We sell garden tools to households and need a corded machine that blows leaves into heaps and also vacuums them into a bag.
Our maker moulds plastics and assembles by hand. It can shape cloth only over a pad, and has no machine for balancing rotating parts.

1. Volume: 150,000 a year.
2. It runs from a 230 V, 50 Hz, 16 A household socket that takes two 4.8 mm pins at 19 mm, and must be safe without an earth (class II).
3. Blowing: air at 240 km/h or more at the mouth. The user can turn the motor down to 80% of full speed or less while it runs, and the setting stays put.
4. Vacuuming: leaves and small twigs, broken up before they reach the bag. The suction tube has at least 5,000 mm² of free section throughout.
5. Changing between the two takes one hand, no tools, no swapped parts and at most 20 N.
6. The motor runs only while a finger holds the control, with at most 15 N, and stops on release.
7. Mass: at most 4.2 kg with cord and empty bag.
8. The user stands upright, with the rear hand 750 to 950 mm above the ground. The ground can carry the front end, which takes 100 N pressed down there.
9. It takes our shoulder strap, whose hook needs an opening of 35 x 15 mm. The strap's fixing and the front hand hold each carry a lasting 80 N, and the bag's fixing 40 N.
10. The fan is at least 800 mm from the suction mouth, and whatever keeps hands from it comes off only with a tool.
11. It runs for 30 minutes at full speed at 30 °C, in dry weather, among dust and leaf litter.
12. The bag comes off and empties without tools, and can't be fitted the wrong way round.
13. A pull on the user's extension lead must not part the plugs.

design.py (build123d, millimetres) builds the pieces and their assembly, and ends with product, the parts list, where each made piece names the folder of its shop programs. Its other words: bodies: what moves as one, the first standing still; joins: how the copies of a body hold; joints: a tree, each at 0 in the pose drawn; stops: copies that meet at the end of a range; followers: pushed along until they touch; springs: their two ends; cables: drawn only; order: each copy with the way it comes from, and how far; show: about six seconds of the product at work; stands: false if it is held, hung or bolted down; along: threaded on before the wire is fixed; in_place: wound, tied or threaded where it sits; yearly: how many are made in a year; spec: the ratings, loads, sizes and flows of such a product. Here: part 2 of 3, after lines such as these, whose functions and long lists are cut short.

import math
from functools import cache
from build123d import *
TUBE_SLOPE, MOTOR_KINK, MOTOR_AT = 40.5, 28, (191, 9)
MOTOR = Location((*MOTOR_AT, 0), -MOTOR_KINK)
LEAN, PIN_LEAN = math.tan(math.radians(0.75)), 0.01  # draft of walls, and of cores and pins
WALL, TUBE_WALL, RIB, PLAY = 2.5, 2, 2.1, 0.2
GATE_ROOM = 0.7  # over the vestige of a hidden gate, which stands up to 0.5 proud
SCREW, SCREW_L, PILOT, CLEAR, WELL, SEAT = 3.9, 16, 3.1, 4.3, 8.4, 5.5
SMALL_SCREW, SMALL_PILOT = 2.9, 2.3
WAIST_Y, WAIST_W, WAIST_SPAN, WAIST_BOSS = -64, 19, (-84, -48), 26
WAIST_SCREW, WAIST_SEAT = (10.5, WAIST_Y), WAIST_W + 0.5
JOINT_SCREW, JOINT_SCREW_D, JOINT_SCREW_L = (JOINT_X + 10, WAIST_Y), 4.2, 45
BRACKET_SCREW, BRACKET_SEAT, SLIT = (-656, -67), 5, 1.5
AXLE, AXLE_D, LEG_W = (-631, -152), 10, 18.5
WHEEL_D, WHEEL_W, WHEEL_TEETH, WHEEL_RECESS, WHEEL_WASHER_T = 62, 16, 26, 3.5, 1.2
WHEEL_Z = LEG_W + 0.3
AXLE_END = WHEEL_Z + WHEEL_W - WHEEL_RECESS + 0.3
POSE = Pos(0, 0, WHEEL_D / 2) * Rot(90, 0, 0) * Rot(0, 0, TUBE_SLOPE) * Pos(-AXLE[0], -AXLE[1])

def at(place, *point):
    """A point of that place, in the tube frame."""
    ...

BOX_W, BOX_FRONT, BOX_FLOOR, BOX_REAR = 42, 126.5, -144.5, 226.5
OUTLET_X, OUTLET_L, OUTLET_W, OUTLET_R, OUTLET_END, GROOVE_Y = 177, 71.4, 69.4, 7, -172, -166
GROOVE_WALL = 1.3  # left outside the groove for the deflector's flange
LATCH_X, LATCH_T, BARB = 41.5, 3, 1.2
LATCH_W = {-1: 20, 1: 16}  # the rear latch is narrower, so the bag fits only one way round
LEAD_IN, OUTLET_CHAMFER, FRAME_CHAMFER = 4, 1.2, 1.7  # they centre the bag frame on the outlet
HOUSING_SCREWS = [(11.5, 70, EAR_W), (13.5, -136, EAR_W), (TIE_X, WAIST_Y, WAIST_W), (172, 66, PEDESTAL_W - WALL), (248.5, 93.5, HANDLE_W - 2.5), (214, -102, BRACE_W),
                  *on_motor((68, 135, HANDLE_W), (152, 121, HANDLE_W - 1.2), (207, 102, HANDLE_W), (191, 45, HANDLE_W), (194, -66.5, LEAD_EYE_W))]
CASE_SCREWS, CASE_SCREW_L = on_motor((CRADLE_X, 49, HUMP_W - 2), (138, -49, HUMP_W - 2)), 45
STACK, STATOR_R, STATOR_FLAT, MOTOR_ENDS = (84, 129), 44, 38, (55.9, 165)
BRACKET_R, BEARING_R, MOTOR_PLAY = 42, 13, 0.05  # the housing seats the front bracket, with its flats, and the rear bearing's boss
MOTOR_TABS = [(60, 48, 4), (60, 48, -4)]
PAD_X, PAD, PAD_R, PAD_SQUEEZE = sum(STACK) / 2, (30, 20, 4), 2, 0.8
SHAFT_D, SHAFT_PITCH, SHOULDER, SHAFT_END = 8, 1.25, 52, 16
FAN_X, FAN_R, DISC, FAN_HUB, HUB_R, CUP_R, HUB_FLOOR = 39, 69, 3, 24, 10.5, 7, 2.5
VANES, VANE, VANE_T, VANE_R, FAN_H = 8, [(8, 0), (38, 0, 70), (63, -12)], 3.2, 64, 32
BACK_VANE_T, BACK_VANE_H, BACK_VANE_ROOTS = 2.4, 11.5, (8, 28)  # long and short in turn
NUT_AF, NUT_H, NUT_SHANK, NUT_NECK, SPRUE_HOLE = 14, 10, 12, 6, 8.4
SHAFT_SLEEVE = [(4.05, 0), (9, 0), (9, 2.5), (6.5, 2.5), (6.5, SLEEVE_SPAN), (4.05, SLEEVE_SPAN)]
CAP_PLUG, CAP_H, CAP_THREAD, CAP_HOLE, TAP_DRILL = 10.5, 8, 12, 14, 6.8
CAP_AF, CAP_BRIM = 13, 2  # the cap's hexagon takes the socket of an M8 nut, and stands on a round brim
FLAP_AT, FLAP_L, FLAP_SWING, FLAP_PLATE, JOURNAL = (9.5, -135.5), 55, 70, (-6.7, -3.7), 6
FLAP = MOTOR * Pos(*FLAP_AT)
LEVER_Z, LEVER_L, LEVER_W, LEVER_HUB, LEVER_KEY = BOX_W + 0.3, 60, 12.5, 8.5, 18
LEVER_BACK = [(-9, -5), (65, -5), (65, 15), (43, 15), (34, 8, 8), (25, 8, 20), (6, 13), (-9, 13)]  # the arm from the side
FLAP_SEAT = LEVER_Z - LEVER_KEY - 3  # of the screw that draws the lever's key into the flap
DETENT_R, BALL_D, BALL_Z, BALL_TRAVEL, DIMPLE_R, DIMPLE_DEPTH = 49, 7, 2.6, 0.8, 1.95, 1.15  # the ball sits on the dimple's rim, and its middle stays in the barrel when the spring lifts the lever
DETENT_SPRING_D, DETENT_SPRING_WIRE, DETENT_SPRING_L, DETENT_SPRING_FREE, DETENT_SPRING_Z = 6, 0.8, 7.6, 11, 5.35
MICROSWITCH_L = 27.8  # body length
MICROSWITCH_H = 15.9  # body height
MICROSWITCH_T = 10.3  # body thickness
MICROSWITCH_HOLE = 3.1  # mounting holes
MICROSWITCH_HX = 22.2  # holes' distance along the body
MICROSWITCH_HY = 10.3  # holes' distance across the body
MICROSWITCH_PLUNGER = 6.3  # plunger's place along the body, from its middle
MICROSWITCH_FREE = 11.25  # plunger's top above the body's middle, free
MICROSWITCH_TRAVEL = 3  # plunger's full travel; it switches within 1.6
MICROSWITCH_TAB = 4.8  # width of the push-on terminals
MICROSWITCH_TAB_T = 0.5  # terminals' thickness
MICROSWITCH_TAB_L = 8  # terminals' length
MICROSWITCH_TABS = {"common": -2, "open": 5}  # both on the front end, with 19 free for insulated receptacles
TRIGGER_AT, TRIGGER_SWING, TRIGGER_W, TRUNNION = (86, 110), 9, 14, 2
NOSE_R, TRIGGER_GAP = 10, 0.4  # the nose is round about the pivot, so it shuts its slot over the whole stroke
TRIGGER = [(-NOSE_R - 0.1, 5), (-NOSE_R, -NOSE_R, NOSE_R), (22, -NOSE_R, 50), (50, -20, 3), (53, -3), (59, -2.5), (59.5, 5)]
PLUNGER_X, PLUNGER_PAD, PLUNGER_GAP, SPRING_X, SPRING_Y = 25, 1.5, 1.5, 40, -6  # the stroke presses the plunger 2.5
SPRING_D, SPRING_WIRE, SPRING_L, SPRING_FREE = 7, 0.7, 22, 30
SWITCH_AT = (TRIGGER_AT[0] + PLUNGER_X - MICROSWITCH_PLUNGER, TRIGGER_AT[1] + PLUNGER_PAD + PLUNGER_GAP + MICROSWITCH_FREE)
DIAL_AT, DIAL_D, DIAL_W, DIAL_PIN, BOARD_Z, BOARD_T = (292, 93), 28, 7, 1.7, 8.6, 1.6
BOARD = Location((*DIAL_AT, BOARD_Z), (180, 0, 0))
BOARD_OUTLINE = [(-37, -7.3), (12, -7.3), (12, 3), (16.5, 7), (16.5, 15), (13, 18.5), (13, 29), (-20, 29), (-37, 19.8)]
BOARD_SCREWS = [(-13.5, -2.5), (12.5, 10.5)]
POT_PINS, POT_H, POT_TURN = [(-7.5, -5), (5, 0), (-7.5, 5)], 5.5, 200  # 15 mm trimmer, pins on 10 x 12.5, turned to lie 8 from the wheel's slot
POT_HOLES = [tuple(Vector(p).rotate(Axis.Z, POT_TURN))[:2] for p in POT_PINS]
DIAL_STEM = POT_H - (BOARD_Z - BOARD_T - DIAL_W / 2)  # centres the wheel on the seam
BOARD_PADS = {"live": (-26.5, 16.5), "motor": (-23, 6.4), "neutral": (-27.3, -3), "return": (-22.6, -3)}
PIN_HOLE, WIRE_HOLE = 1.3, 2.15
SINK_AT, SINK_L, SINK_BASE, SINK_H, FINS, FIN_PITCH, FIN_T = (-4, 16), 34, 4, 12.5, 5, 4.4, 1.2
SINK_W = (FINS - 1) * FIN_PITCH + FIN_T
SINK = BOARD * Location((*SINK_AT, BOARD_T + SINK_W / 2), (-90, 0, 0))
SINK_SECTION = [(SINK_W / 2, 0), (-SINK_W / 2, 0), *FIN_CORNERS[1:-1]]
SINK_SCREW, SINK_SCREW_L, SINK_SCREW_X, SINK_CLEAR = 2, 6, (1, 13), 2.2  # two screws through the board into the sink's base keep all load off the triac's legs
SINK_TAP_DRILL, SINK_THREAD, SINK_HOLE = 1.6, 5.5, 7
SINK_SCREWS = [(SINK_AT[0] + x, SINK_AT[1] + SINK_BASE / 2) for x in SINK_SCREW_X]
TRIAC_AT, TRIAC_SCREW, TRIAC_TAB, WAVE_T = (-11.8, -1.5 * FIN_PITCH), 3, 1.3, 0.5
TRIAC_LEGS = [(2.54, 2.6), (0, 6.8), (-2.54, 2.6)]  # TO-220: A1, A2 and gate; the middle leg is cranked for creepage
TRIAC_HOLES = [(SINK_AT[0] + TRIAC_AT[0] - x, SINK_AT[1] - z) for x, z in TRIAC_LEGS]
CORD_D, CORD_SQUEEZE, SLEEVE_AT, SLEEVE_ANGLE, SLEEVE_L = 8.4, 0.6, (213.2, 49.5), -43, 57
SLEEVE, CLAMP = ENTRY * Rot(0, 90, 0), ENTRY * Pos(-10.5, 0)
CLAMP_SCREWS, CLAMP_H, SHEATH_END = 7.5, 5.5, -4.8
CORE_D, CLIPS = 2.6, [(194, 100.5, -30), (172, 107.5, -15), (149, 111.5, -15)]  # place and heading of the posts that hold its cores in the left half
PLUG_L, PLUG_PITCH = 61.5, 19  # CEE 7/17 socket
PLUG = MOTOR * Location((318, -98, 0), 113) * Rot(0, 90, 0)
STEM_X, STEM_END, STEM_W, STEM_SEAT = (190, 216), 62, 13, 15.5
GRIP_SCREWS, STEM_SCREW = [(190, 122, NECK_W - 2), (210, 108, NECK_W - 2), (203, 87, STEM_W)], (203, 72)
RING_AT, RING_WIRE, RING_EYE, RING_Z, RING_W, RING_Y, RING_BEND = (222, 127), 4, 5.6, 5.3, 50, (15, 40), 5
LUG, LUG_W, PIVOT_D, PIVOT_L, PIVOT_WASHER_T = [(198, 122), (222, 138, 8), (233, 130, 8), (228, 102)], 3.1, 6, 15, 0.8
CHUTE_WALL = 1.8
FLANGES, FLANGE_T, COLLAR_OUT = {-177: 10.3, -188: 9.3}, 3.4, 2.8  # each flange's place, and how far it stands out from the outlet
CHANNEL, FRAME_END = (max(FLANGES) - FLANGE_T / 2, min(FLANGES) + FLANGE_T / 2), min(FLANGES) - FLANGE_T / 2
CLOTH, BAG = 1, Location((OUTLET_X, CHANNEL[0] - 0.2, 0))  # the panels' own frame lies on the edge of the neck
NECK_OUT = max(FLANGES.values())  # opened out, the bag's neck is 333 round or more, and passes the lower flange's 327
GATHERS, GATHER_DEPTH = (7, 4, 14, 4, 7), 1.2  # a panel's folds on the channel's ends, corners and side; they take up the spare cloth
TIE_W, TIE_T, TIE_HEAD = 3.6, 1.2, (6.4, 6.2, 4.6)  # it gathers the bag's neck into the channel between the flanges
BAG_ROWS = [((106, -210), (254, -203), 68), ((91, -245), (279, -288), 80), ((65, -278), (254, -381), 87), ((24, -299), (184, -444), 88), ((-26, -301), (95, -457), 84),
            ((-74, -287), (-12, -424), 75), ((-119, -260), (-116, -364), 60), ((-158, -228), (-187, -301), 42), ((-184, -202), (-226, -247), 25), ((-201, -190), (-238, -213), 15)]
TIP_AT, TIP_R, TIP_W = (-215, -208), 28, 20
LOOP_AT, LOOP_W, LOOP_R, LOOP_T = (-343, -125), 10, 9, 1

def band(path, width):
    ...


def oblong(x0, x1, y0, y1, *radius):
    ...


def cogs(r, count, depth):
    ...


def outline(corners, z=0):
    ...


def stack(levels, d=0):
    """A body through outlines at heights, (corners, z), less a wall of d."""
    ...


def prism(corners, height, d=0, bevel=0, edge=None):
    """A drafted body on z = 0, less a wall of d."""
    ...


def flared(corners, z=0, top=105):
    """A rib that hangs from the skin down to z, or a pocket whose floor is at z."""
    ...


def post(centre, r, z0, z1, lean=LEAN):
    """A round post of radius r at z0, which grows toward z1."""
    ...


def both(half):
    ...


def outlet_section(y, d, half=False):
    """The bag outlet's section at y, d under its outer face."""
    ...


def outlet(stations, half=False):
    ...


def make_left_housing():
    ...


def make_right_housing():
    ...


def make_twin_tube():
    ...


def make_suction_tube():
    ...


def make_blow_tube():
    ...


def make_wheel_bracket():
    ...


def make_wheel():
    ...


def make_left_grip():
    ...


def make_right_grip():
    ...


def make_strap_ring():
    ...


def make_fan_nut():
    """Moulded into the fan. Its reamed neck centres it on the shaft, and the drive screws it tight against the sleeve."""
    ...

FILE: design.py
@cache
def fan_moulding():
    """The back vanes reach further out than the main ones, so they draw cooling air against any pressure that these build. They also keep the disc from dishing."""
    back, floor = 0.5 - NUT_NECK, NUT_H + HUB_FLOOR
    back_vanes = [prism(oblong(root, FAN_R + 3, -BACK_VANE_T / 2, BACK_VANE_T / 2), BACK_VANE_H + 1).mirror(Plane.XY) for root in BACK_VANE_ROOTS]
    with BuildPart() as fan:
        with PolarLocations(0, VANES):
            add([prism(band(VANE, VANE_T), FAN_H + 1), back_vanes[0], back_vanes[1].rotate(Axis.Z, 180 / VANES)])
        with BuildSketch(Plane.XZ):  # the vanes stand high on the hub, and clear the scroll's chamfers
            Polygon((0, back + 0.3), (HUB_R, back + 0.3), (18, -BACK_VANE_H), (FAN_R - 2, -BACK_VANE_H), (FAN_R - 0.5, 2 - BACK_VANE_H), (FAN_R - 0.3, 0), (VANE_R, 0),
                    (VANE_R - 1, FAN_H - 9), (VANE_R - 14, FAN_H), (34, FAN_H), (HUB_R + 2, FAN_HUB), (0, FAN_HUB), align=None)
        revolve(axis=Axis.Z, mode=Mode.INTERSECT)
        with BuildSketch(Plane.XZ):  # disc, and hub with a cup for the cap
            Polygon((0, back), (HUB_R - 0.4, back), (HUB_R - 0.2, -1), (HUB_R + 0.8, 0), (FAN_R, 0), (FAN_R - 0.1, DISC - 0.6), (HUB_R + 2, DISC + 0.5), (HUB_R + 0.3, DISC + 2), (HUB_R - 0.2, FAN_HUB),
                    (CUP_R, FAN_HUB), (CUP_R - 0.2, floor), (0, floor), align=None)
        revolve(axis=Axis.Z)
    return fan.part


def make_fan():
    with BuildPart() as fan:
        add(fan_moulding())
        add([make_fan_nut(), post((0, 0), SHAFT_D / 2 + 0.1, -NUT_NECK, NUT_H, 0), post((0, 0), SPRUE_HOLE / 2, NUT_H, FAN_HUB, 0)], mode=Mode.SUBTRACT)
    return fan.part


def make_shaft_sleeve():
    with BuildPart() as sleeve:
        with BuildSketch(Plane.XZ):
            Polygon(*SHAFT_SLEEVE, align=None)
        revolve(axis=Axis.Z)
    return sleeve.part


def cap_outside():
    with BuildPart() as cap:
        with BuildSketch(Plane.XY.offset(CAP_BRIM)):
            RegularPolygon(CAP_AF / 2, 6, major_radius=False)
        extrude(amount=CAP_H, taper=0.75)
        add(post((0, 0), HUB_R, -CAP_PLUG, CAP_BRIM, 0))
        with BuildSketch(Plane.XZ):  # plug, brim and dome
            with BuildLine():
                side = Polyline((2, CAP_H), (0, CAP_H), (0, -CAP_PLUG), (CUP_R - 0.5, -CAP_PLUG), (CUP_R - 0.3, 0), (HUB_R - 0.2, 0), (HUB_R - 0.25, CAP_BRIM))
                RadiusArc(side @ 1, side @ 0, -HUB_R)
            make_face()
        revolve(axis=Axis.Z, mode=Mode.INTERSECT)
    return cap.part


def make_guide_cap():
    """Screwed on the shaft's end, it locks the fan and keeps stalks from winding round the thread."""
    with BuildPart() as cap:
        add(cap_outside())
        with BuildSketch(Plane.XZ.shift_origin((0, 0, -CAP_PLUG))):
            Polygon((0, 0), (SHAFT_D / 2, 0), (SHAFT_D / 2, CAP_THREAD), (TAP_DRILL / 2, CAP_THREAD), (TAP_DRILL / 2, CAP_HOLE), (0, CAP_HOLE + 0.3 * TAP_DRILL), align=None)
        revolve(axis=Axis.Z, mode=Mode.SUBTRACT)
    return cap.part

# ---- Flap and lever ----

def d_bore(r, flat, z0, z1, lean=0):
    """A round with a flat toward +y."""
    return post((0, 0), r, z0, z1, lean) & stack([(oblong(-9, 9, -9, flat + abs(z - z0) * lean), z) for z in (z0, z1)])


def make_flap():
    w, seat = BOX_W - WALL - 0.3, FLAP_SEAT
    with BuildPart() as flap:
        add([both(prism(oblong(*FLAP_PLATE, 0, FLAP_L), w)), both(prism([(-5.5, 2), (-0.5, 5), (-5, 9.5)], w)), both(post((0, 0), JOURNAL, LEVER_Z, 0, PIN_LEAN))])
        add([d_bore(4, 3, seat + 3, LEVER_Z, PIN_LEAN), post((0, 0), SMALL_SCREW / 2 + 0.2, seat + 3, seat, PIN_LEAN), post((0, 0), 4, seat, -LEVER_Z, PIN_LEAN)], mode=Mode.SUBTRACT)
    return flap.part


def make_mode_lever():
    w = LEVER_W / 2
    side = Plane.YZ * stack([(LEVER_BACK, -10), (LEVER_BACK, 10)])
    arm = lambda d: prism(oblong(-w, w, 0, LEVER_L, 2.5), 16, d) & Pos(0, 0, -d) * side
    with BuildPart() as lever:
        add([arm(0), post((0, 0), LEVER_HUB - 0.2, 15, 0)])
        add(arm(1.8).cut(post((0, 0), LEVER_HUB, 0, 20), flared(oblong(-w, w, DETENT_R - 3, DETENT_R + 3), 0, 20)), mode=Mode.SUBTRACT)
        add(post((0, 0), LEVER_HUB - 1.9, 9, 0).cut(post((0, 0), 4.2, 0, 10)), mode=Mode.SUBTRACT)
        add([d_bore(3.95, 2.95, -LEVER_KEY, 1, PIN_LEAN), post((0, DETENT_R), BALL_D / 2 + 0.9, 0, 14, PIN_LEAN)])  # key for the flap, and the detent's barrel
        add([post((0, 0), 5, 12, 16), *[post((0, 0), SMALL_PILOT / 2 - 0.1, 0, z, PIN_LEAN) for z in (-LEVER_KEY, 12)]], mode=Mode.SUBTRACT)
        add([post((0, DETENT_R), BALL_D / 2 + 0.05, 6, 0), post((0, DETENT_R), DETENT_SPRING_D / 2 + 0.08, DETENT_SPRING_Z + DETENT_SPRING_L, 0, PIN_LEAN)], mode=Mode.SUBTRACT)
        add([flared(oblong(x - 0.7, x + 0.7, y - 0.7, y + 0.7), 5, 18) for x in (-w, w) for y in range(46, 58, 3)], mode=Mode.SUBTRACT)  # finger grooves
    return lever.part


# ---- Trigger, speed control and cord ----

def make_trigger():
    w, below = TRIGGER_W / 2, Plane.XZ
    blade = lambda d: stack([(TRIGGER, -10), (TRIGGER, 10)], d) & below * prism(oblong(-NOSE_R - 4, 65, -w, w), 25, d)
    ribs = [(oblong(PLUNGER_X - 1.2, PLUNGER_X + 1.2, -w, w), 0), (oblong(51, 65, -w, w), 0)]
    ribs += [(oblong(SPRING_X - 0.8, SPRING_X + 0.8, -z, z), top) for z, top in [(w, -SPRING_Y), (2.4, -SPRING_Y - 4)]]  # the spring's seat and spigot
    with BuildPart() as trigger:
        add(blade(0))
        add(blade(1.8).cut(*[below * flared(rib, top, 25) for rib, top in ribs]), mode=Mode.SUBTRACT)
        add([post((0, 0), TRUNNION, side * (w - 1.7), side * 12.5, 0) for side in (1, -1)])
        add(Plane.ZX * prism(oblong(-3, 3, PLUNGER_X - 1.1, PLUNGER_X + 1.1), PLUNGER_PAD))  # presses the switch's plunger
    return trigger.part


def coil(outer, wire_d, length):
    with BuildPart() as spring:
        with BuildSketch():
            Circle(outer / 2)
            Circle(outer / 2 - wire_d, mode=Mode.SUBTRACT)
        extrude(amount=length)
    return spring.part


def make_trigger_spring():
    return coil(SPRING_D, SPRING_WIRE, SPRING_L)


def make_detent_spring():
    return coil(DETENT_SPRING_D, DETENT_SPRING_WIRE, DETENT_SPRING_L)


def make_speed_board():
    with BuildPart() as board:
        with BuildSketch():
            Polygon(*BOARD_OUTLINE, align=None)
            with Locations(*BOARD_SCREWS):
                Circle(1.6, mode=Mode.SUBTRACT)
            with Locations(*POT_HOLES, *TRIAC_HOLES):
                Circle(PIN_HOLE / 2, mode=Mode.SUBTRACT)
            with Locations(*BOARD_PADS.values()):
                Circle(WIRE_HOLE / 2, mode=Mode.SUBTRACT)
            with Locations(*SINK_SCREWS):
                Circle(SINK_CLEAR / 2, mode=Mode.SUBTRACT)
        extrude(amount=BOARD_T)
    return board.part


def make_speed_wheel():
    r = DIAL_D / 2
    with BuildPart() as wheel:
        add(prism(cogs(r, 24, 0.6), DIAL_W))
        add(post((0, 0), r - 2.2, DIAL_W - 1.8, 0), mode=Mode.SUBTRACT)
        add([post((0, 0), DIAL_PIN + 1.6, DIAL_STEM, DIAL_W - 1), d_bore(1.95, 0.95, DIAL_STEM - POT_H + 0.5, DIAL_STEM)])  # keyed in the potentiometer's rotor
        add(post((0, 0), DIAL_PIN, DIAL_STEM + 1.8, DIAL_W), mode=Mode.SUBTRACT)
    return wheel.part


def make_heat_sink():
    with BuildPart() as sink:
        with BuildSketch(Plane.YZ):
            Polygon(*SINK_SECTION, align=None)
        extrude(amount=SINK_L / 2, both=True)
        add(post(TRIAC_AT, TRIAC_SCREW / 2, 0, SINK_BASE, 0), mode=Mode.SUBTRACT)
        with Locations(*[Location((x, SINK_W / 2, SINK_BASE / 2), (-90, 0, 0)) for x in SINK_SCREW_X]):
            CounterBoreHole(SINK_TAP_DRILL / 2, SINK_SCREW / 2, SINK_THREAD, SINK_HOLE)
    return sink.part


def sleeve_bore():
    return post((0, 0), CORD_D / 2, -8, SLEEVE_L + 20, PIN_LEAN)


def make_cord_sleeve():
    with BuildPart() as sleeve:
        with BuildSketch(Plane.XZ):
            Polygon((0, -6.5), (9, -6.5), (9, -3.6), (7.5, -3.6), (7.5, 0), (11.5, 0), (11.5, 2.5), (10.5, 3), (10.5, 5), (8.3, 6.5), (6.6, SLEEVE_L - 3), (7.5, SLEEVE_L - 2), (7.5, SLEEVE_L), (0, SLEEVE_L), align=None)
        revolve(axis=Axis.Z)
        add(sleeve_bore(), mode=Mode.SUBTRACT)
    return sleeve.part


def clamp_arch():
    return prism(oblong(-5, 5, -4.4, 4.4), CORD_D / 2 - CORD_SQUEEZE, bevel=1)


def make_cord_clamp():
    with BuildPart() as clamp:
        add(prism(oblong(-3.3, 3.3, -CLAMP_SCREWS - 3.3, CLAMP_SCREWS + 3.3, 3), CLAMP_H))
        add(clamp_arch(), mode=Mode.SUBTRACT)
        with Locations((0, CLAMP_SCREWS, CLAMP_H), (0, -CLAMP_SCREWS, CLAMP_H)):
            Hole(1.6)
    return clamp.part


def make_motor_pad():
    with BuildPart() as pad:
        with BuildSketch():
            RectangleRounded(*PAD[:2], PAD_R)
        extrude(amount=PAD[2])
    return pad.part


# ---- Bag ----

@cache
def deflector_outside():
    with BuildPart() as chute:
        add([scoop(0), outlet([(GROOVE_Y + 1, GROOVE_WALL + PLAY), (GROOVE_Y - 1, GROOVE_WALL + PLAY)])])
        split(bisect_by=Plane.YZ.offset(OUTLET_X + OUTLET_L / 2 - GROOVE_WALL - GATE_ROOM), keep=Keep.BOTTOM)  # a flat on the flange keeps the gate off the groove's floor
        add(Solid.make_loft([Plane((OUTLET_X - 40, y, 0), (1, 0, 0), (0, -1, 0)) * outline(oblong(0, 14, -w, w)) for y, w in [(OUTLET_END - 22, 24), (OUTLET_END - 90, 25)]]), mode=Mode.SUBTRACT)
    return chute.part


def scoop(d):
    """The deflector's body: a duct whose back curves forward."""
    back = [(130, GROOVE_Y + 1 + 9 * d), (130, -252), (215, -250, 62), (215, GROOVE_Y + 1 + 9 * d)]
    return outlet([(GROOVE_Y + 20, WALL + PLAY + d - 0.25), (-260, WALL + PLAY + d + 1.3)]) & stack([(back, -40), (back, 40)], d)


def make_deflector():
    with BuildPart() as chute:
        add(deflector_outside())
        add(scoop(CHUTE_WALL), mode=Mode.SUBTRACT)
    return chute.part


@cache
def bag_frame_outside():
    x, top, tip = LATCH_X, BOX_FLOOR + WALL + 0.2, BOX_FLOOR + WALL + 7
    latch = [(x, max(FLANGES)), (x + LATCH_T, max(FLANGES)), (x + LATCH_T, top), (x + LATCH_T + BARB + 0.2, top), (x + LATCH_T + BARB + 0.2, top + 0.8), (x + 1.5, tip), (x, tip)]
    grips = [oblong(x + 1, x + LATCH_T + 0.8, y - 0.7, y + 0.7) for y in range(-168, -150, 3)]
    with BuildPart() as frame:
        add(outlet([(BOX_FLOOR + 1, -COLLAR_OUT), (min(FLANGES), -COLLAR_OUT)]) & both(prism(oblong(100, 250, FRAME_END, BOX_FLOOR), 50)))
        add([outlet([(y + 2, -out), (y - 2, -out)]) & both(prism(oblong(100, 250, y - FLANGE_T / 2, y + FLANGE_T / 2), 50)) for y, out in FLANGES.items()])
        add([both(prism([(OUTLET_X + way * x, y) for x, y in shape], w / 2)) for shape in [latch, *grips] for way, w in LATCH_W.items()])
    return frame.part


def bag_frame_cores():
    """The chamfered mouth, and the bore."""
    throat = (BOX_FLOOR - LEAD_IN, -0.25)
    return [outlet([throat, (BOX_FLOOR + 1, -0.25 - FRAME_CHAMFER * (1 + 1 / LEAD_IN)), (BOX_FLOOR + 30, -COLLAR_OUT - 0.2)]), outlet([throat, (FRAME_END - 20, -0.95)])]


def make_bag_frame():
    with BuildPart() as frame:
        add(bag_frame_outside())
        add(bag_frame_cores(), mode=Mode.SUBTRACT)
    return frame.part


def bag_section(upper, lower, w, d):
    along = Vector(*lower) - Vector(*upper)
    r, length = min(0.6 * w, 0.42 * along.length), along.length
    return Plane((*upper, 0), along, along.cross(Vector(0, 0, 1))) * outline([(d, 0), (d + 0.02 * w, w - d, r - d), (length - d - 0.02 * w, w - d, 0.8 * r - d), (length - d, 0)])


def gathered_section(y, d, out, up):
    """Half a section of the bag's neck, in folds whose crests stand out and up from it."""
    valleys, crests = outlet_section(y, d, True).edges(), outlet_section(y + up, d - out, True).edges()
    points = [pair[k % 2] @ (k / (2 * count)) for *pair, count in zip(valleys, crests, GATHERS) for k in range(2 * count)]
    return Wire.make_polygon([*points, valleys[-1] @ 0])


@cache
def bag_body(d):
    """The left half of the bag, d under its outer face."""
    upper, lower, w = BAG_ROWS[0]
    hem, root, floor, rim = CHANNEL[1] + CLOTH - d, FRAME_END - 1 - 0.8 * d, d - CLOTH - COLLAR_OUT, d - CLOTH - NECK_OUT
    rows = [(CHANNEL[0] + 5, floor, GATHER_DEPTH, 0), (hem + 0.1, floor, GATHER_DEPTH, GATHER_DEPTH), (hem, rim, 0, GATHER_DEPTH), (root, rim, 0, 0)]
    neck = Solid.make_loft([gathered_section(*row) for row in rows], ruled=True)
    shoulder = bag_section(*[(x, y - 0.6 * d) for x, y in (upper, lower)], w, d)
    with BuildPart() as bag:
        add([neck, Solid.make_loft([outlet_section(root, rim, True), shoulder], ruled=True), Solid.make_loft([shoulder, *[bag_section(*row, d) for row in BAG_ROWS[1:]]])])
        with BuildSketch(Plane.XZ.offset(-TIP_AT[1])):
            with Locations((TIP_AT[0], 0)):
                add(Face(outline([(0, 0), (TIP_R - d, 0), (TIP_R - d - 1, TIP_W - d, 12 - d), (0, TIP_W - d)])))
        revolve(axis=Axis((*TIP_AT, 0), (0, 0, 1)))
    return bag.part.transform_shape(Plane(BAG).forward_transform)


@cache
def make_left_bag_panel():
    with BuildPart() as panel:
        add(bag_body(0))
        add(bag_body(CLOTH), mode=Mode.SUBTRACT)
        split(bisect_by=Plane.XZ)
    return panel.part


def make_right_bag_panel():
    return make_left_bag_panel().mirror(Plane.XY)


def make_bag_tie():
    y, floor = (sum(CHANNEL) + CLOTH + GATHER_DEPTH) / 2, COLLAR_OUT + GATHER_DEPTH + CLOTH - 0.1
    with BuildPart() as tie:
        add(outlet([(y + way * TIE_W / 2, -floor - TIE_T) for way in (1, -1)]))
        add(outlet([(y + way * TIE_W, -floor) for way in (1, -1)]), mode=Mode.SUBTRACT)
        with Locations((OUTLET_X + 15, y, -OUTLET_W / 2 - floor)):
            Box(*TIE_HEAD, align=(Align.CENTER, Align.CENTER, Align.MAX))
    return tie.part


def make_zip():
    """Tape, coil and slider on the back of the seam."""
    seam = bag_body(0).edges().filter_by(Plane.XY).sort_by(SortBy.LENGTH)[-1]
    ends = [seam.param_at_point(seam.closest_points(BAG.inverse() * Vertex(*BAG_ROWS[k][1], 0))[0]) for k in (1, 5)]
    run = Edge.make_spline([seam @ (ends[0] + (ends[1] - ends[0]) * k / 18) for k in range(19)])
    across = lambda t: Plane(run @ t, (0, 0, 1), -(run % t))
    with BuildPart() as zip_:
        with BuildSketch(across(0)):
            Rectangle(16, 0.8, align=(Align.CENTER, Align.MIN))
            Rectangle(6, 2.4, align=(Align.CENTER, Align.MIN))
        sweep(path=run)
        with Locations(across(0.05).location * Pos(0, 2.8)):
            Box(11, 4.4, 20)
    return zip_.part


LOOP_RUN = Vector(*TIP_AT) - Vector(*LOOP_AT)
LOOP_L = LOOP_RUN.length - TIP_R - 2 * LOOP_R - LOOP_T  # between the centres of its two turns


def make_bag_loop():
    with BuildPart() as loop:
        with BuildSketch():
            SlotCenterToCenter(LOOP_L, 2 * (LOOP_R + LOOP_T))
            SlotCenterToCenter(LOOP_L, 2 * LOOP_R, mode=Mode.SUBTRACT)
        extrude(amount=LOOP_W / 2, both=True)
    return loop.part


# ---- Bought parts ----

def make_screw(d, length):
    """Pan head with a cross recess."""
    with BuildPart() as screw:
        with BuildSketch(Plane.XZ):
            Polygon((0, -length), (0.1 * d, -length), (d / 2, 0.8 * d - length), (d / 2, 0), (0.95 * d, 0), (0.95 * d, 0.48 * d), (0.63 * d, 0.83 * d), (0, 0.83 * d), align=None)
        revolve(axis=Axis.Z)
        with BuildSketch(Plane.XY.offset(0.83 * d)):
            Rectangle(d, 0.22 * d)
            Rectangle(0.22 * d, d)
        extrude(amount=-0.5 * d, mode=Mode.SUBTRACT)
    return screw.part


def make_machine_screw(d, length, head, high):
    with BuildPart() as screw:
        Cylinder(head / 2, high, align=(Align.CENTER, Align.CENTER, Align.MIN))
        fillet(screw.edges().group_by(Axis.Z)[-1], high / 2)
        Cylinder(d / 2, length, align=(Align.CENTER, Align.CENTER, Align.MAX))
        with BuildSketch(Plane.XY.offset(high)):
            Rectangle(d, 0.22 * d)
            Rectangle(0.22 * d, d)
        extrude(amount=-0.5 * d, mode=Mode.SUBTRACT)
    return screw.part


def make_washer(bore, outside, thick):
    with BuildPart() as washer:
        Cylinder(outside / 2, thick, align=(Align.CENTER, Align.CENTER, Align.MIN))
        Hole(bore / 2)
    return washer.part


def make_sleeve_nut():
    with BuildPart() as nut:
        add([post((0, 0), 6, 0, 1.5, 0), post((0, 0), PIVOT_D / 2, 0, -PIVOT_L, 0)])
        fillet(nut.edges().group_by(Axis.Z)[-1], 0.9)
        add(post((0, 0), 2, -PIVOT_L, -2.5, 0), mode=Mode.SUBTRACT)
        with BuildSketch(Plane.XY.offset(1.5)):
            RegularPolygon(1.5, 6, major_radius=False)
        extrude(amount=-3, mode=Mode.SUBTRACT)
    return nut.part


def make_detent_ball():
    with BuildPart() as ball:
        Sphere(BALL_D / 2)
    return ball.part


def make_motor_frame():
    (front, rear), (x0, x1) = MOTOR_ENDS, STACK
    with BuildPart() as frame:
        with BuildSketch():
            Polygon((SHOULDER + 1, 5.1), (SHOULDER + 1, 14), (front, 14), (front, BRACKET_R), (x0, BRACKET_R), (x0, STATOR_R), (x1, STATOR_R), (x1, 36), (rear, 34), (rear, BEARING_R), (rear + 8, BEARING_R), (rear + 8, 5.1),
                    (rear - 4, 5.1), (rear - 4, 26), (front + 5, 26), (front + 5, 5.1), align=None)
        revolve(axis=Axis.X)
        Box(400, 100, 2 * STATOR_FLAT, mode=Mode.INTERSECT)
        with BuildSketch(Plane.YZ.offset(front)):  # air windows between the front bracket's spokes
            Circle(25)
            Circle(14.5, mode=Mode.SUBTRACT)
            with PolarLocations(20, 4):
                Rectangle(12, 4, mode=Mode.SUBTRACT)
        extrude(amount=6, mode=Mode.SUBTRACT)
        with Locations(*[Location((front + 9.5, 0, 0), (turn, 0, 0)) for turn in (40, -40)]):  # and in its rim
            Box(7, 100, 18, mode=Mode.SUBTRACT)
        with Locations((front + 5, 0, 0)):  # the spaces between the poles
            Box(x1 - front, 70, 30, align=(Align.MIN, Align.CENTER, Align.CENTER), mode=Mode.SUBTRACT)
        with Locations((x1 + 5.5, 0, 0)):  # windows of the rear bracket
            Box(11, 100, 30, mode=Mode.SUBTRACT)
        with Locations((rear - 15, 0, 0)):
            Box(20, 34, 80, mode=Mode.SUBTRACT)
        with Locations((rear - 12, 29, 0), (rear - 12, -29, 0)):  # brush holders
            Box(11, 28, 12)
        with Locations(*MOTOR_TABS):
            Box(4.8, 8, 0.8, align=(Align.CENTER, Align.MAX, Align.CENTER))
    return frame.part


def make_motor_rotor():
    (front, rear), (x0, x1) = MOTOR_ENDS, STACK
    with BuildPart() as rotor:
        with BuildSketch():
            Polygon((SHAFT_END, 0), (SHAFT_END, SHAFT_D / 2), (SHOULDER, SHAFT_D / 2), (SHOULDER, 5), (front + 5.2, 5), (front + 5.2, 8), (x0 - 12, 8), (x0 - 10, 21), (x0, 22), (x0, 25.5), (x1, 25.5), (x1, 22), (x1 + 10, 21), (x1 + 12, 14.8),
                    (rear - 4.2, 14.8), (rear - 4.2, 5), (rear + 7, 5), (rear + 7, 0), align=None)
        revolve(axis=Axis.X)
    return rotor.part


def make_microswitch_body():
    mid = MICROSWITCH_T / 2
    with BuildPart() as body:
        with Locations((0, 0, mid)):
            Box(MICROSWITCH_L, MICROSWITCH_H, MICROSWITCH_T)
        fillet(body.edges().filter_by(Axis.Z), 1)
        with Locations(*[(s * MICROSWITCH_HX / 2, -s * MICROSWITCH_HY / 2, mid) for s in (-1, 1)]):
            Cylinder(MICROSWITCH_HOLE / 2, MICROSWITCH_T, mode=Mode.SUBTRACT)
        with Locations((0, 0, MICROSWITCH_T)):
            Box(14, 8, 0.5, mode=Mode.SUBTRACT)  # the sunk field for the ratings
        with Locations(Location((MICROSWITCH_PLUNGER, MICROSWITCH_H / 2, mid), (90, 0, 0))):
            Cylinder(1.7, 13, mode=Mode.SUBTRACT)
        with Locations(*[(-MICROSWITCH_L / 2, y, mid) for y in MICROSWITCH_TABS.values()]):
            Box(MICROSWITCH_TAB_L, MICROSWITCH_TAB_T, MICROSWITCH_TAB, align=(Align.MAX, Align.CENTER, Align.CENTER))
        with Locations(Location((3 - MICROSWITCH_L / 2 - MICROSWITCH_TAB_L, 0, mid), (90, 0, 0))):
            Cylinder(0.8, MICROSWITCH_H, mode=Mode.SUBTRACT)
    return body.part


def make_microswitch_plunger():
    with BuildPart() as plunger:
        with Locations(Location((MICROSWITCH_PLUNGER, MICROSWITCH_FREE, MICROSWITCH_T / 2), (90, 0, 0))):
            Cylinder(1.6, 6, align=(Align.CENTER, Align.CENTER, Align.MIN))
        fillet(plunger.edges().group_by(Axis.Y)[-1], 1)
    return plunger.part

def make_potentiometer_body():
    with BuildPart() as body:
        Cylinder(7.5, POT_H - 0.4, align=(Align.CENTER, Align.CENTER, Align.MIN))
        with Locations(*[(x + (x < 0), y, 1) for x, y in POT_PINS]):
            Box(4, 2, 2)
        add([post(p, 0.6, -3, 1, 0) for p in POT_PINS])
        add([post((0, 0), 3.55, 0, POT_H, 0), post((0, 0), 4.55, 0, 1.1, 0)], mode=Mode.SUBTRACT)
    return body.part


def make_potentiometer_rotor():
    with BuildPart() as rotor:
        add([post((0, 0), 3.5, 0.1, POT_H, 0), post((0, 0), 4.5, 0.1, 1, 0)])
        add(d_bore(2, 1, 0, POT_H), mode=Mode.SUBTRACT)
    return rotor.part


def make_triac():
    """TO-220 on its back, about the hole in its tab."""
    knee, foot, height = 14.2, SINK_W / 2 - TRIAC_AT[1] + BOARD_T + 1.2, TRIAC_LEGS[0][1]
    with BuildPart() as triac:
        with Locations((0, 0.4, TRIAC_TAB / 2)):
            Box(10.2, 6.4, TRIAC_TAB)
        with Locations((0, 8.2, 2.3)):
            Box(10.2, 9.2, 4.6)
        for x, z in TRIAC_LEGS:
            crank = [(knee, height), (knee + 0.5, z)] * (z > height)
            with BuildSketch(Plane.YZ.offset(x)):
                add(Face(outline(band([(12, height), *crank, (foot, z)], 0.5))))
            extrude(amount=0.4, both=True)
        Cylinder(1.9, 10, mode=Mode.SUBTRACT)
    return triac.part


def make_cord():
    """Cord with its moulded CEE 7/17 plug; the sheath runs straight through sleeve and clamp, and ends there."""
    with BuildPart() as cord:
        with BuildLine() as path:
            Line(at(CLAMP, SHEATH_END, 0), at(SLEEVE, 0, 0, SLEEVE_L + 1))
            Spline(at(SLEEVE, 0, 0, SLEEVE_L + 1), at(PLUG, 0, 0, 0), tangents=[SLEEVE.z_axis.direction, -PLUG.z_axis.direction])
        with BuildSketch(Plane(at(CLAMP, SHEATH_END, 0), z_dir=CLAMP.x_axis.direction)):
            Circle(CORD_D / 2)
        sweep(path=path.wire())
        with BuildSketch(Plane(PLUG * Rot(0, 90, 0))):
            Polygon((-1, 0), (-1, 5), (22, 7), (40, 19.2), (44, 19.2), (44, 18.4), (PLUG_L, 18.4), (PLUG_L, 0), align=None)
        revolve(axis=PLUG.z_axis)
        add([PLUG * Pos(0, way * 15, -53) * Solid.make_box(7.5, 16, 18, Plane((-3.75, -8, -9))) for way in (1, -1)], mode=Mode.SUBTRACT)
    return cord.part


def make_plug_pin():
    with BuildPart() as pin:
        Cylinder(2.4, 19, align=(Align.CENTER, Align.CENTER, Align.MAX))
        fillet(pin.edges().group_by(Axis.Z)[0], 1.7)
    return pin.part


# ---- Assembly ----

def spot(place, *p):
    return list((POSE * place * Pos(*p)).position)


def way(place, *d):
    return list((POSE * place * Pos(*d)).position - (POSE * place).position)


def from_right(centre, z):
    """A screw that enters from the right side, its head seated at z."""
    return POSE * Location((*centre[:2], z), (180, 0, 0))


TUBE = Location()
ON_SHAFT = MOTOR * Location((FAN_X, 0, 0), (0, -90, 0))
PIVOT, SWITCH = MOTOR * Pos(*TRIGGER_AT), MOTOR * Location((*SWITCH_AT, MICROSWITCH_T / 2), (180, 0, 0))
DETENT = FLAP * Pos(0, DETENT_R, LEVER_Z)
RING = Location((*RING_AT, 0), -MOTOR_KINK)
POT, TRIAC = BOARD * Location((0, 0, BOARD_T), POT_TURN), SINK * Location((*TRIAC_AT, 0), (0, 180, 0))
SIDES = [Pos(*AXLE), Pos(*AXLE) * Rot(180, 0, 0)]

if __name__ == "__main__":
    screw, wheel, pad, pin = make_screw(SCREW, SCREW_L), make_wheel(), make_motor_pad(), make_plug_pin()
    case_screw, small_screw, board_screw, wheel_washer = make_screw(SCREW, CASE_SCREW_L), make_screw(SMALL_SCREW, 16), make_screw(SMALL_SCREW, 8), make_washer(CLEAR, 16, WHEEL_WASHER_T)
    assembly = Compound(children=[
        POSE * make_left_housing(),  # Left housing-1
        POSE * make_right_housing(),  # Right housing-1
        POSE * make_twin_tube(),  # Twin tube-1
        POSE * make_suction_tube(),  # Suction tube-1
        POSE * make_blow_tube(),  # Blow tube-1
        POSE * make_wheel_bracket(),  # Wheel bracket-1
        *[POSE * side * Pos(0, 0, WHEEL_Z) * wheel for side in SIDES],  # Wheel
        *[POSE * side * Pos(0, 0, AXLE_END) * wheel_washer for side in SIDES],  # Wheel washer
        *[POSE * side * Pos(0, 0, AXLE_END + WHEEL_WASHER_T) * screw for side in SIDES],  # Wheel screw
        POSE * make_left_grip(),  # Left grip-1
        POSE * make_right_grip(),  # Right grip-1
        POSE * RING * make_strap_ring(),  # Strap ring-1
        from_right(RING_AT, -PIVOT_L / 2) * make_sleeve_nut(),  # Ring pivot-1
        POSE * RING * Pos(0, 0, PIVOT_L / 2) * make_washer(CLEAR, 9, PIVOT_WASHER_T),  # Ring washer-1
        POSE * RING * Pos(0, 0, PIVOT_L / 2 + PIVOT_WASHER_T) * make_machine_screw(4, 8, 8, 3.1),  # Ring screw-1
        POSE * MOTOR * make_motor_frame(),  # Motor frame-1
        POSE * MOTOR * make_motor_rotor(),  # Motor rotor-1
        *[POSE * MOTOR * Rot(turn, 0, 0) * Pos(PAD_X, 0, STATOR_FLAT - PAD_SQUEEZE / 2) * pad for turn in (0, 180)],  # Motor pad
        POSE * ON_SHAFT * Location((0, 0, -NUT_NECK), (180, 0, 0)) * make_shaft_sleeve(),  # Shaft sleeve-1
        POSE * ON_SHAFT * make_fan(),  # Fan-1
        POSE * ON_SHAFT * Pos(0, 0, FAN_HUB) * make_guide_cap(),  # Guide cap-1
        POSE * ON_SHAFT * make_fan_nut(),  # Fan nut-1
        POSE * FLAP * make_flap(),  # Flap-1
        POSE * FLAP * Pos(0, 0, LEVER_Z) * make_mode_lever(),  # Mode lever-1
        POSE * DETENT * Pos(0, 0, DETENT_SPRING_Z) * make_detent_spring(),  # Detent spring-1
        POSE * DETENT * Pos(0, 0, BALL_Z) * make_detent_ball(),  # Detent ball-1
        POSE * FLAP * Location((0, 0, FLAP_SEAT), (180, 0, 0)) * small_screw,  # Lever screw-1
        POSE * PIVOT * make_trigger(),  # Trigger-1
        POSE * PIVOT * Location((SPRING_X, SPRING_Y, 0), (-90, 0, 0)) * make_trigger_spring(),  # Trigger spring-1
        POSE * SWITCH * make_microswitch_body(),  # Switch body-1
        POSE * SWITCH * make_microswitch_plunger(),  # Switch plunger-1
        POSE * BOARD * make_speed_board(),  # Speed board-1
        POSE * POT * make_potentiometer_body(),  # Potentiometer body-1
        POSE * POT * make_potentiometer_rotor(),  # Potentiometer rotor-1
        POSE * POT * Pos(0, 0, POT_H - DIAL_STEM) * make_speed_wheel(),  # Speed wheel-1
        POSE * TRIAC * make_triac(),  # Triac-1
        POSE * SINK * make_heat_sink(),  # Heat sink-1
        POSE * TRIAC * Pos(0, 0, TRIAC_TAB) * make_washer(3.2, 7, WAVE_T),  # Triac washer-1
        POSE * TRIAC * Pos(0, 0, TRIAC_TAB + WAVE_T) * make_machine_screw(TRIAC_SCREW, 6, 5.6, 2.4),  # Triac screw-1
        *[POSE * BOARD * Location((*p, 0), (180, 0, 0)) * make_machine_screw(SINK_SCREW, SINK_SCREW_L, 4, 1.6) for p in SINK_SCREWS],  # Sink screw
        *[POSE * BOARD * Pos(*p, BOARD_T) * board_screw for p in BOARD_SCREWS],  # Board screw
        POSE * make_cord(),  # Cord-1
        *[POSE * PLUG * Pos(x, 0, -PLUG_L) * pin for x in (-PLUG_PITCH / 2, PLUG_PITCH / 2)],  # Plug pin
        POSE * SLEEVE * make_cord_sleeve(),  # Cord sleeve-1
        POSE * CLAMP * Rot(180, 0, 0) * make_cord_clamp(),  # Cord clamp-1
        *[POSE * CLAMP * Location((0, y, -CLAMP_H), (180, 0, 0)) * small_screw for y in (-CLAMP_SCREWS, CLAMP_SCREWS)],  # Clamp screw
        POSE * make_deflector(),  # Deflector-1
        POSE * make_bag_frame(),  # Bag frame-1
        POSE * BAG * make_left_bag_panel(),  # Left bag panel-1
        POSE * BAG * make_right_bag_panel(),  # Right bag panel-1
        POSE * make_bag_tie(),  # Bag tie-1
        POSE * BAG * make_zip(),  # Zip-1
        POSE * Plane((*LOOP_AT, 0), LOOP_RUN, LOOP_RUN.cross(Vector(0, 0, 1))).location * Pos(LOOP_R + LOOP_L / 2, 0) * make_bag_loop(),  # Bag loop-1
        *[from_right(p, -SEAT) * screw for p in HOUSING_SCREWS],  # Housing screw
        *[from_right(p, -SEAT) * case_screw for p in CASE_SCREWS],  # Case screw
        *[from_right(p, -SEAT) * screw for p in GRIP_SCREWS],  # Grip screw
        from_right(STEM_SCREW, -STEM_SEAT) * make_screw(SCREW, 25),  # Stem screw-1
        *[POSE * Pos(*WAIST_SCREW) * Rot(turn, 0, 0) * Pos(0, 0, WAIST_SEAT) * screw for turn in (0, 180)],  # Tube screw
        POSE * Pos(*JOINT_SCREW, WAIST_W) * make_screw(JOINT_SCREW_D, JOINT_SCREW_L),  # Long screw-1
        POSE * Pos(*BRACKET_SCREW, BRACKET_SEAT) * make_screw(SCREW, 19),  # Bracket screw-1
    ])


def made(folder, material, finish, **more):
    return {"folder": folder, "material": material, "finish": finish, **more}


def bought(name, material, finish, **more):
    return {"bought": name, "material": material, "finish": finish, **more}


def thread(male, d, pitch, start, end):
    return [{"male": male, "d": d, "pitch": pitch, "from": start, "to": end}]


def put(copies, direction, travel, place=TUBE, **more):
    return {"put": copies.split(", "), "from": way(place, *direction), "travel": travel, **more}


def copies(name, count):
    return ", ".join(f"{name}-{k + 1}" for k in range(count))


def joint(name, moves, place, axis, kind="hinge", **more):
    return {"name": name, "type": kind, "on": "body", "moves": moves, "at": spot(place), "axis": way(place, *axis), **more}


def wire(colour, *points):
    """A core of 1.5 mm2 through points of the motor frame, or vectors of the tube frame."""
    points = [p if isinstance(p, Vector) else at(MOTOR, *p) for p in points]
    headings = [(points[min(k + 1, len(points) - 1)] - points[max(k - 1, 0)]).normalized() for k in range(len(points))]
    return {"d": CORE_D, "finish": f"{colour} plastic", "through": [["body", spot(TUBE, *p), way(TUBE, *h)] for p, h in zip(points, headings)]}


def off_pad(name, deep, *points):
    """A lead that is soldered through the board, and runs on behind it."""
    return [at(BOARD, *BOARD_PADS[name], 0), *[at(BOARD, *p, -deep) for p in (BOARD_PADS[name], *points)]]


def off_switch(name):
    """A lead from its receptacle, turning toward the left half."""
    return [at(SWITCH, -MICROSWITCH_L / 2 - out, MICROSWITCH_TABS[name], MICROSWITCH_T / 2 - z) for out, z in [(MICROSWITCH_TAB_L - 1, 0), (18, 0), (20.5, 5)]]


def off_cord(z):
    """A core of the cord: up the handle's leg, through the clips, and behind the switch."""
    return [at(CLAMP, SHEATH_END, 0, z - 11.2), at(CLAMP, -7, 6, z - 9), (211, 77, z - 6), (207, 90, z - 3), *[(x, y, z) for x, y, _ in CLIPS], (132, 116, z), (116, 122.5, z), (90, 124.5, z)]


SHELL, BLACK = "#3f7d3a plastic", "#26282a plastic"
CONTROL = "#e07b1c plastic"
MOTOR_NAME = "double-insulated universal motor 230 V, 2800 W, 15000 rpm, 88 x 45 stator, M8 shaft end, with thermal cut-out"
SWITCH_NAME = "garden-tool microswitch, V3 size, normally open, 16(14) A 250 V: 14 A motor load, plunger travel 3, tabs 4.8"
POT_NAME = "carbon potentiometer 15 mm, 470k, 250 V, hollow rotor"
CORD_NAME = "rubber mains cord H05RR-F 2 x 1.5 mm2, 8.4 across, with moulded plug CEE 7/17, 16 A 250 V"
SINK_THREADS = [t for x in SINK_SCREW_X for t in thread(False, SINK_SCREW, 0.4, [x, SINK_W / 2, SINK_BASE / 2], [x, SINK_W / 2 - SINK_THREAD, SINK_BASE / 2])]
LEFT, RIGHT, FRONT, UP, DOWN = (0, 0, 1), (0, 0, -1), (-1, 0, 0), (0, 1, 0), (0, -1, 0)

product = {
    "name": "Garden blower vacuum",
    "yearly": 150000,
    "pieces": {
        "Left housing": made("left_housing", "PP V0", SHELL),
        "Right housing": made("right_housing", "PP V0", SHELL),
        "Twin tube": made("twin_tube", "PP", BLACK),
        "Suction tube": made("suction_tube", "PP", BLACK),
        "Blow tube": made("blow_tube", "PP", BLACK),
        "Wheel bracket": made("wheel_bracket", "PP", BLACK),
        "Wheel": made("wheel", "PP", BLACK),
        "Left grip": made("left_grip", "PP", BLACK),
        "Right grip": made("right_grip", "PP", BLACK),
        "Strap ring": made("strap_ring", "mild steel S235", "zinc steel"),
        "Motor pad": made("motor_pad", "rubber EPDM", "black rubber"),
        "Shaft sleeve": made("shaft_sleeve", "cold-heading steel C10C", "zinc steel"),
        "Fan": made("fan", "PA6-GF30", BLACK),
        "Fan nut": made("fan_nut", "cold-heading steel C10C", "zinc steel", threads=thread(False, SHAFT_D, SHAFT_PITCH, [0, 0, 0], [0, 0, NUT_H])),
        "Guide cap": made("guide_cap", "PA6-GF30", BLACK, threads=thread(False, SHAFT_D, SHAFT_PITCH, [0, 0, -CAP_PLUG], [0, 0, CAP_THREAD - CAP_PLUG])),
        "Flap": made("flap", "PP", BLACK),
        "Mode lever": made("mode_lever", "PA6-GF30", CONTROL),
        "Detent spring": made("detent_spring", "stainless steel 304", "steel"),
        "Trigger": made("trigger", "PA6-GF30", CONTROL),
        "Trigger spring": made("trigger_spring", "stainless steel 304", "steel"),
        "Speed board": made("speed_board", "FR4", "green plastic"),
        "Heat sink": made("heat_sink", "aluminium 6063-T6", "aluminium", threads=thread(False, TRIAC_SCREW, 0.5, [*TRIAC_AT, 0], [*TRIAC_AT, SINK_BASE]) + SINK_THREADS),
        "Speed wheel": made("speed_wheel", "PA6", CONTROL),
        "Cord sleeve": made("cord_sleeve", "rubber EPDM", "black rubber"),
        "Cord clamp": made("cord_clamp", "PA6", "white plastic"),
        "Deflector": made("deflector", "PP", BLACK),
        "Bag frame": made("bag_frame", "PP", BLACK),
        "Left bag panel": made("left_bag_panel", "fabric", "dark grey fabric"),
        "Right bag panel": made("right_bag_panel", "fabric", "dark grey fabric"),
        "Bag loop": made("bag_loop", "fabric", "black fabric"),
        "Motor frame": bought(MOTOR_NAME, "silicon steel", "grey steel", grams=900),
        "Motor rotor": bought(MOTOR_NAME, "steel", "steel", grams=550, threads=thread(True, SHAFT_D, SHAFT_PITCH, [FAN_X + 2, 0, 0], [SHAFT_END, 0, 0])),
        "Switch body": bought(SWITCH_NAME, "pbt", "black plastic", grams=6.1),
        "Switch plunger": bought(SWITCH_NAME, "pbt", "red plastic", grams=0.1),
        "Potentiometer body": bought(POT_NAME, "pbt", "black plastic", grams=1.5),
        "Potentiometer rotor": bought(POT_NAME, "pbt", "white plastic", grams=0.3),
        "Triac": bought("triac BTA24-600BW, 25 A 600 V, insulated TO-220", "epoxy", "black plastic", grams=2.3),
        "Cord": bought(CORD_NAME, "rubber", "black rubber", grams=65),
        "Plug pin": bought(CORD_NAME, "brass, nickel plated", "nickel", grams=2.9),
        "Ring pivot": bought("sleeve nut M4 x 15, flat head 12, hexagon socket 3, steel", "steel", "zinc steel", grams=3, threads=thread(False, 4, 0.7, [0, 0, -PIVOT_L], [0, 0, -2.5])),
        "Detent ball": bought("stainless steel ball 7, AISI 316", "stainless steel", "steel", grams=1.4),
        "Wheel washer": bought("large or penny washer M4, 16 x 1.2, zinc steel", "mild steel", "zinc steel", grams=1.8),
        "Ring washer": {"bought": "ISO7089 M4"},
        "Ring screw": {"bought": "ISO7045 M4x8", "finish": "zinc flake"},  # coated to ISO 10683, as it stands in the weather; with a thread-locking patch
        "Triac screw": {"bought": "ISO7045 M3x6"},
        "Sink screw": {"bought": "ISO7045 M2x6"},  # with a thread-locking patch
        "Triac washer": {"bought": "DIN137 M3"},
        **{f"{name} screw": {"bought": "TAPPING 3.9x16"} for name in ("Housing", "Grip", "Tube", "Wheel")},
        "Bag tie": bought("cable tie 3.6 x 370, black nylon, 180 N", "pa66", BLACK, grams=1.8),
        "Zip": bought("nylon coil zip no. 5, 400 long", "nylon", "black plastic", grams=12, flexible=True),
        "Case screw": {"bought": "TAPPING 3.9x45"},
        "Stem screw": {"bought": "TAPPING 3.9x25"},
        "Bracket screw": {"bought": "TAPPING 3.9x19"},
        "Long screw": {"bought": "TAPPING 4.2x45"},
        "Lever screw": {"bought": "TAPPING 2.9x16"},
        "Clamp screw": {"bought": "TAPPING 2.9x16"},
        "Board screw": {"bought": "TAPPING 2.9x8"},
    },
    "bodies": {
        "body": ["Left housing-1"],
        "rotor": ["Motor rotor-1", "Shaft sleeve-1", "Fan-1", "Fan nut-1", "Guide cap-1"],
        "flap": ["Flap-1", "Mode lever-1", "Lever screw-1", "Detent spring-1"],
        "ball": ["Detent ball-1"],
        "trigger": ["Trigger-1"],
        "plunger": ["Switch plunger-1"],
        "dial": ["Potentiometer rotor-1", "Speed wheel-1"],
        "left wheel": ["Wheel-1"],
        "right wheel": ["Wheel-2"],
        "ring": ["Strap ring-1"],
    },
    "joins": [
        ["Potentiometer body-1", "Speed board-1", "solder"], ["Triac-1", "Speed board-1", "solder"], ["Fan-1", "Fan nut-1", "overmould"],
        ["Twin tube-1", "Left housing-1", "snap"], ["Twin tube-1", "Right housing-1", "snap"],
        ["Suction tube-1", "Twin tube-1", "snap"], ["Bag frame-1", "Left housing-1", "snap"], ["Bag frame-1", "Right housing-1", "snap"],
        ["Wheel bracket-1", "Suction tube-1", "clamp"], ["Wheel bracket-1", "Blow tube-1", "clamp"],
        ["Left bag panel-1", "Right bag panel-1", "sew"],  # but not under the zip, where the bag opens
        *[[panel, *join] for panel in ("Left bag panel-1", "Right bag panel-1") for join in (("Bag tie-1", "tie"), ("Zip-1", "sew"), ("Bag loop-1", "sew"))],
    ],

    "joints": [
        joint("fan", "rotor", MOTOR, FRONT),
        joint("mode", "flap", FLAP, RIGHT, range=[0, FLAP_SWING], holds_by=["Detent ball-1", "Left housing-1"]),
        joint("detent", "ball", DETENT, LEFT, "slide", on="flap", range=[0, BALL_TRAVEL]),
        joint("trigger", "trigger", PIVOT, LEFT, range=[0, TRIGGER_SWING]),
        joint("switch", "plunger", SWITCH * Pos(MICROSWITCH_PLUNGER, MICROSWITCH_FREE, MICROSWITCH_T / 2), DOWN, "slide", range=[0, MICROSWITCH_TRAVEL]),
        joint("speed", "dial", POT, LEFT, range=[-130, 130], holds_by=["Potentiometer rotor-1", "Potentiometer body-1"]),
        joint("left wheel", "left wheel", Pos(*AXLE), LEFT),
        joint("right wheel", "right wheel", Pos(*AXLE), LEFT),
        joint("ring", "ring", RING, LEFT, slack=True),
    ],
    "stops": [  # the right housing carries the same seats and stops as the left
        {"joint": "mode", "at": 0, "between": ["Flap-1", "Left housing-1"]}, {"joint": "mode", "at": FLAP_SWING, "between": ["Flap-1", "Left housing-1"]},
        {"joint": "trigger", "at": 0, "between": ["Trigger-1", "Left housing-1"]}, {"joint": "trigger", "at": TRIGGER_SWING, "between": ["Trigger-1", "Left housing-1"]},
    ],
    "followers": [{"joint": "switch", "between": ["Switch plunger-1", "Trigger-1"], "toward": -1}, {"joint": "detent", "between": ["Detent ball-1", "Left housing-1"], "toward": -1}],
    "springs": [
        {"copy": "Trigger spring-1", "from": ["trigger", spot(PIVOT, SPRING_X, SPRING_Y)], "to": ["body", spot(PIVOT, SPRING_X, SPRING_Y + SPRING_L)]},
        {"copy": "Detent spring-1", "from": ["ball", spot(DETENT, 0, 0, DETENT_SPRING_Z)], "to": ["flap", spot(DETENT, 0, 0, DETENT_SPRING_Z + DETENT_SPRING_L)]},
    ],
    "cables": [
        wire("brown", *off_cord(9.8), (78, 126, 9.8), *off_switch("common")[::-1]),
        wire("blue", *off_cord(12.6), *off_pad("neutral", 4.4, (-24, 1.5), (-12, 4), (0, 2), (16, 4))[::-1]),
        wire("brown", *off_switch("open"), (74, 115, 9.5), *off_pad("live", 4.4, (-22, 17.5), (10, 18.5))[::-1]),
        wire("black", *off_pad("motor", 1.7, (-22.5, 10), (-20, 19), (-10, 27)), (58, 82, 8), (58, 66, 8), MOTOR_TABS[0]),
        wire("blue", *off_pad("return", 1.7, (-20.5, 0), (-11, 7), (-8.5, 17), (-6, 27)), (61.5, 83, 8), (61.5, 66, 4), MOTOR_TABS[1]),
    ],
    "order": [
        {"put": ["Left housing-1"]},
        put("Motor pad-1", RIGHT, 60),
        {"group": "motor", "steps": [
            {"put": ["Motor frame-1", "Motor rotor-1"]}, put("Shaft sleeve-1", FRONT, 45, MOTOR),
            {"group": "fan", "steps": [{"put": ["Fan nut-1"]}, put("Fan-1", FRONT, 30, MOTOR)]}, put("@fan", FRONT, 45, MOTOR), put("Guide cap-1", FRONT, 20, MOTOR)]},
        put("@motor", RIGHT, 90),
        put("Trigger-1", RIGHT, 30),
        put("Trigger spring-1", RIGHT, 30),
        put("Switch body-1, Switch plunger-1", RIGHT, 30),
        {"group": "controller", "steps": [
            {"group": "triac", "steps": [{"put": ["Heat sink-1"]}, *[put(name, (0, 0, 1), 15, TRIAC) for name in ("Triac-1", "Triac washer-1", "Triac screw-1")]]},
            {"put": ["Speed board-1"]}, put("@triac", RIGHT, 30), put(copies("Sink screw", len(SINK_SCREWS)), LEFT, 15), put("Potentiometer body-1, Potentiometer rotor-1", RIGHT, 20)]},
        put("@controller", RIGHT, 40),
        put(copies("Board screw", 2), RIGHT, 30),
        put("Speed wheel-1", RIGHT, 30),
        {"group": "cord", "steps": [{"put": ["Cord-1", "Plug pin-1", "Plug pin-2"]}, {"put": ["Cord sleeve-1"], "along": "Cord-1"}]},
        put("@cord", RIGHT, 40),
        put("Cord clamp-1", RIGHT, 20),
        put(copies("Clamp screw", 2), RIGHT, 30),
        put("Flap-1", RIGHT, 90),
        put("Deflector-1", RIGHT, 70),
        {"group": "right half", "steps": [{"put": ["Right housing-1"]}, put("Motor pad-2", LEFT, 50)]},
        put("@right half", RIGHT, 110),
        put(copies("Housing screw", len(HOUSING_SCREWS)), RIGHT, 50),
        put(copies("Case screw", len(CASE_SCREWS)), RIGHT, 100),
        {"group": "lever", "steps": [{"put": ["Mode lever-1"]}, put("Detent spring-1", RIGHT, 20), put("Detent ball-1", RIGHT, 20)]},
        put("@lever", LEFT, 30),
        put("Lever screw-1", RIGHT, 100),
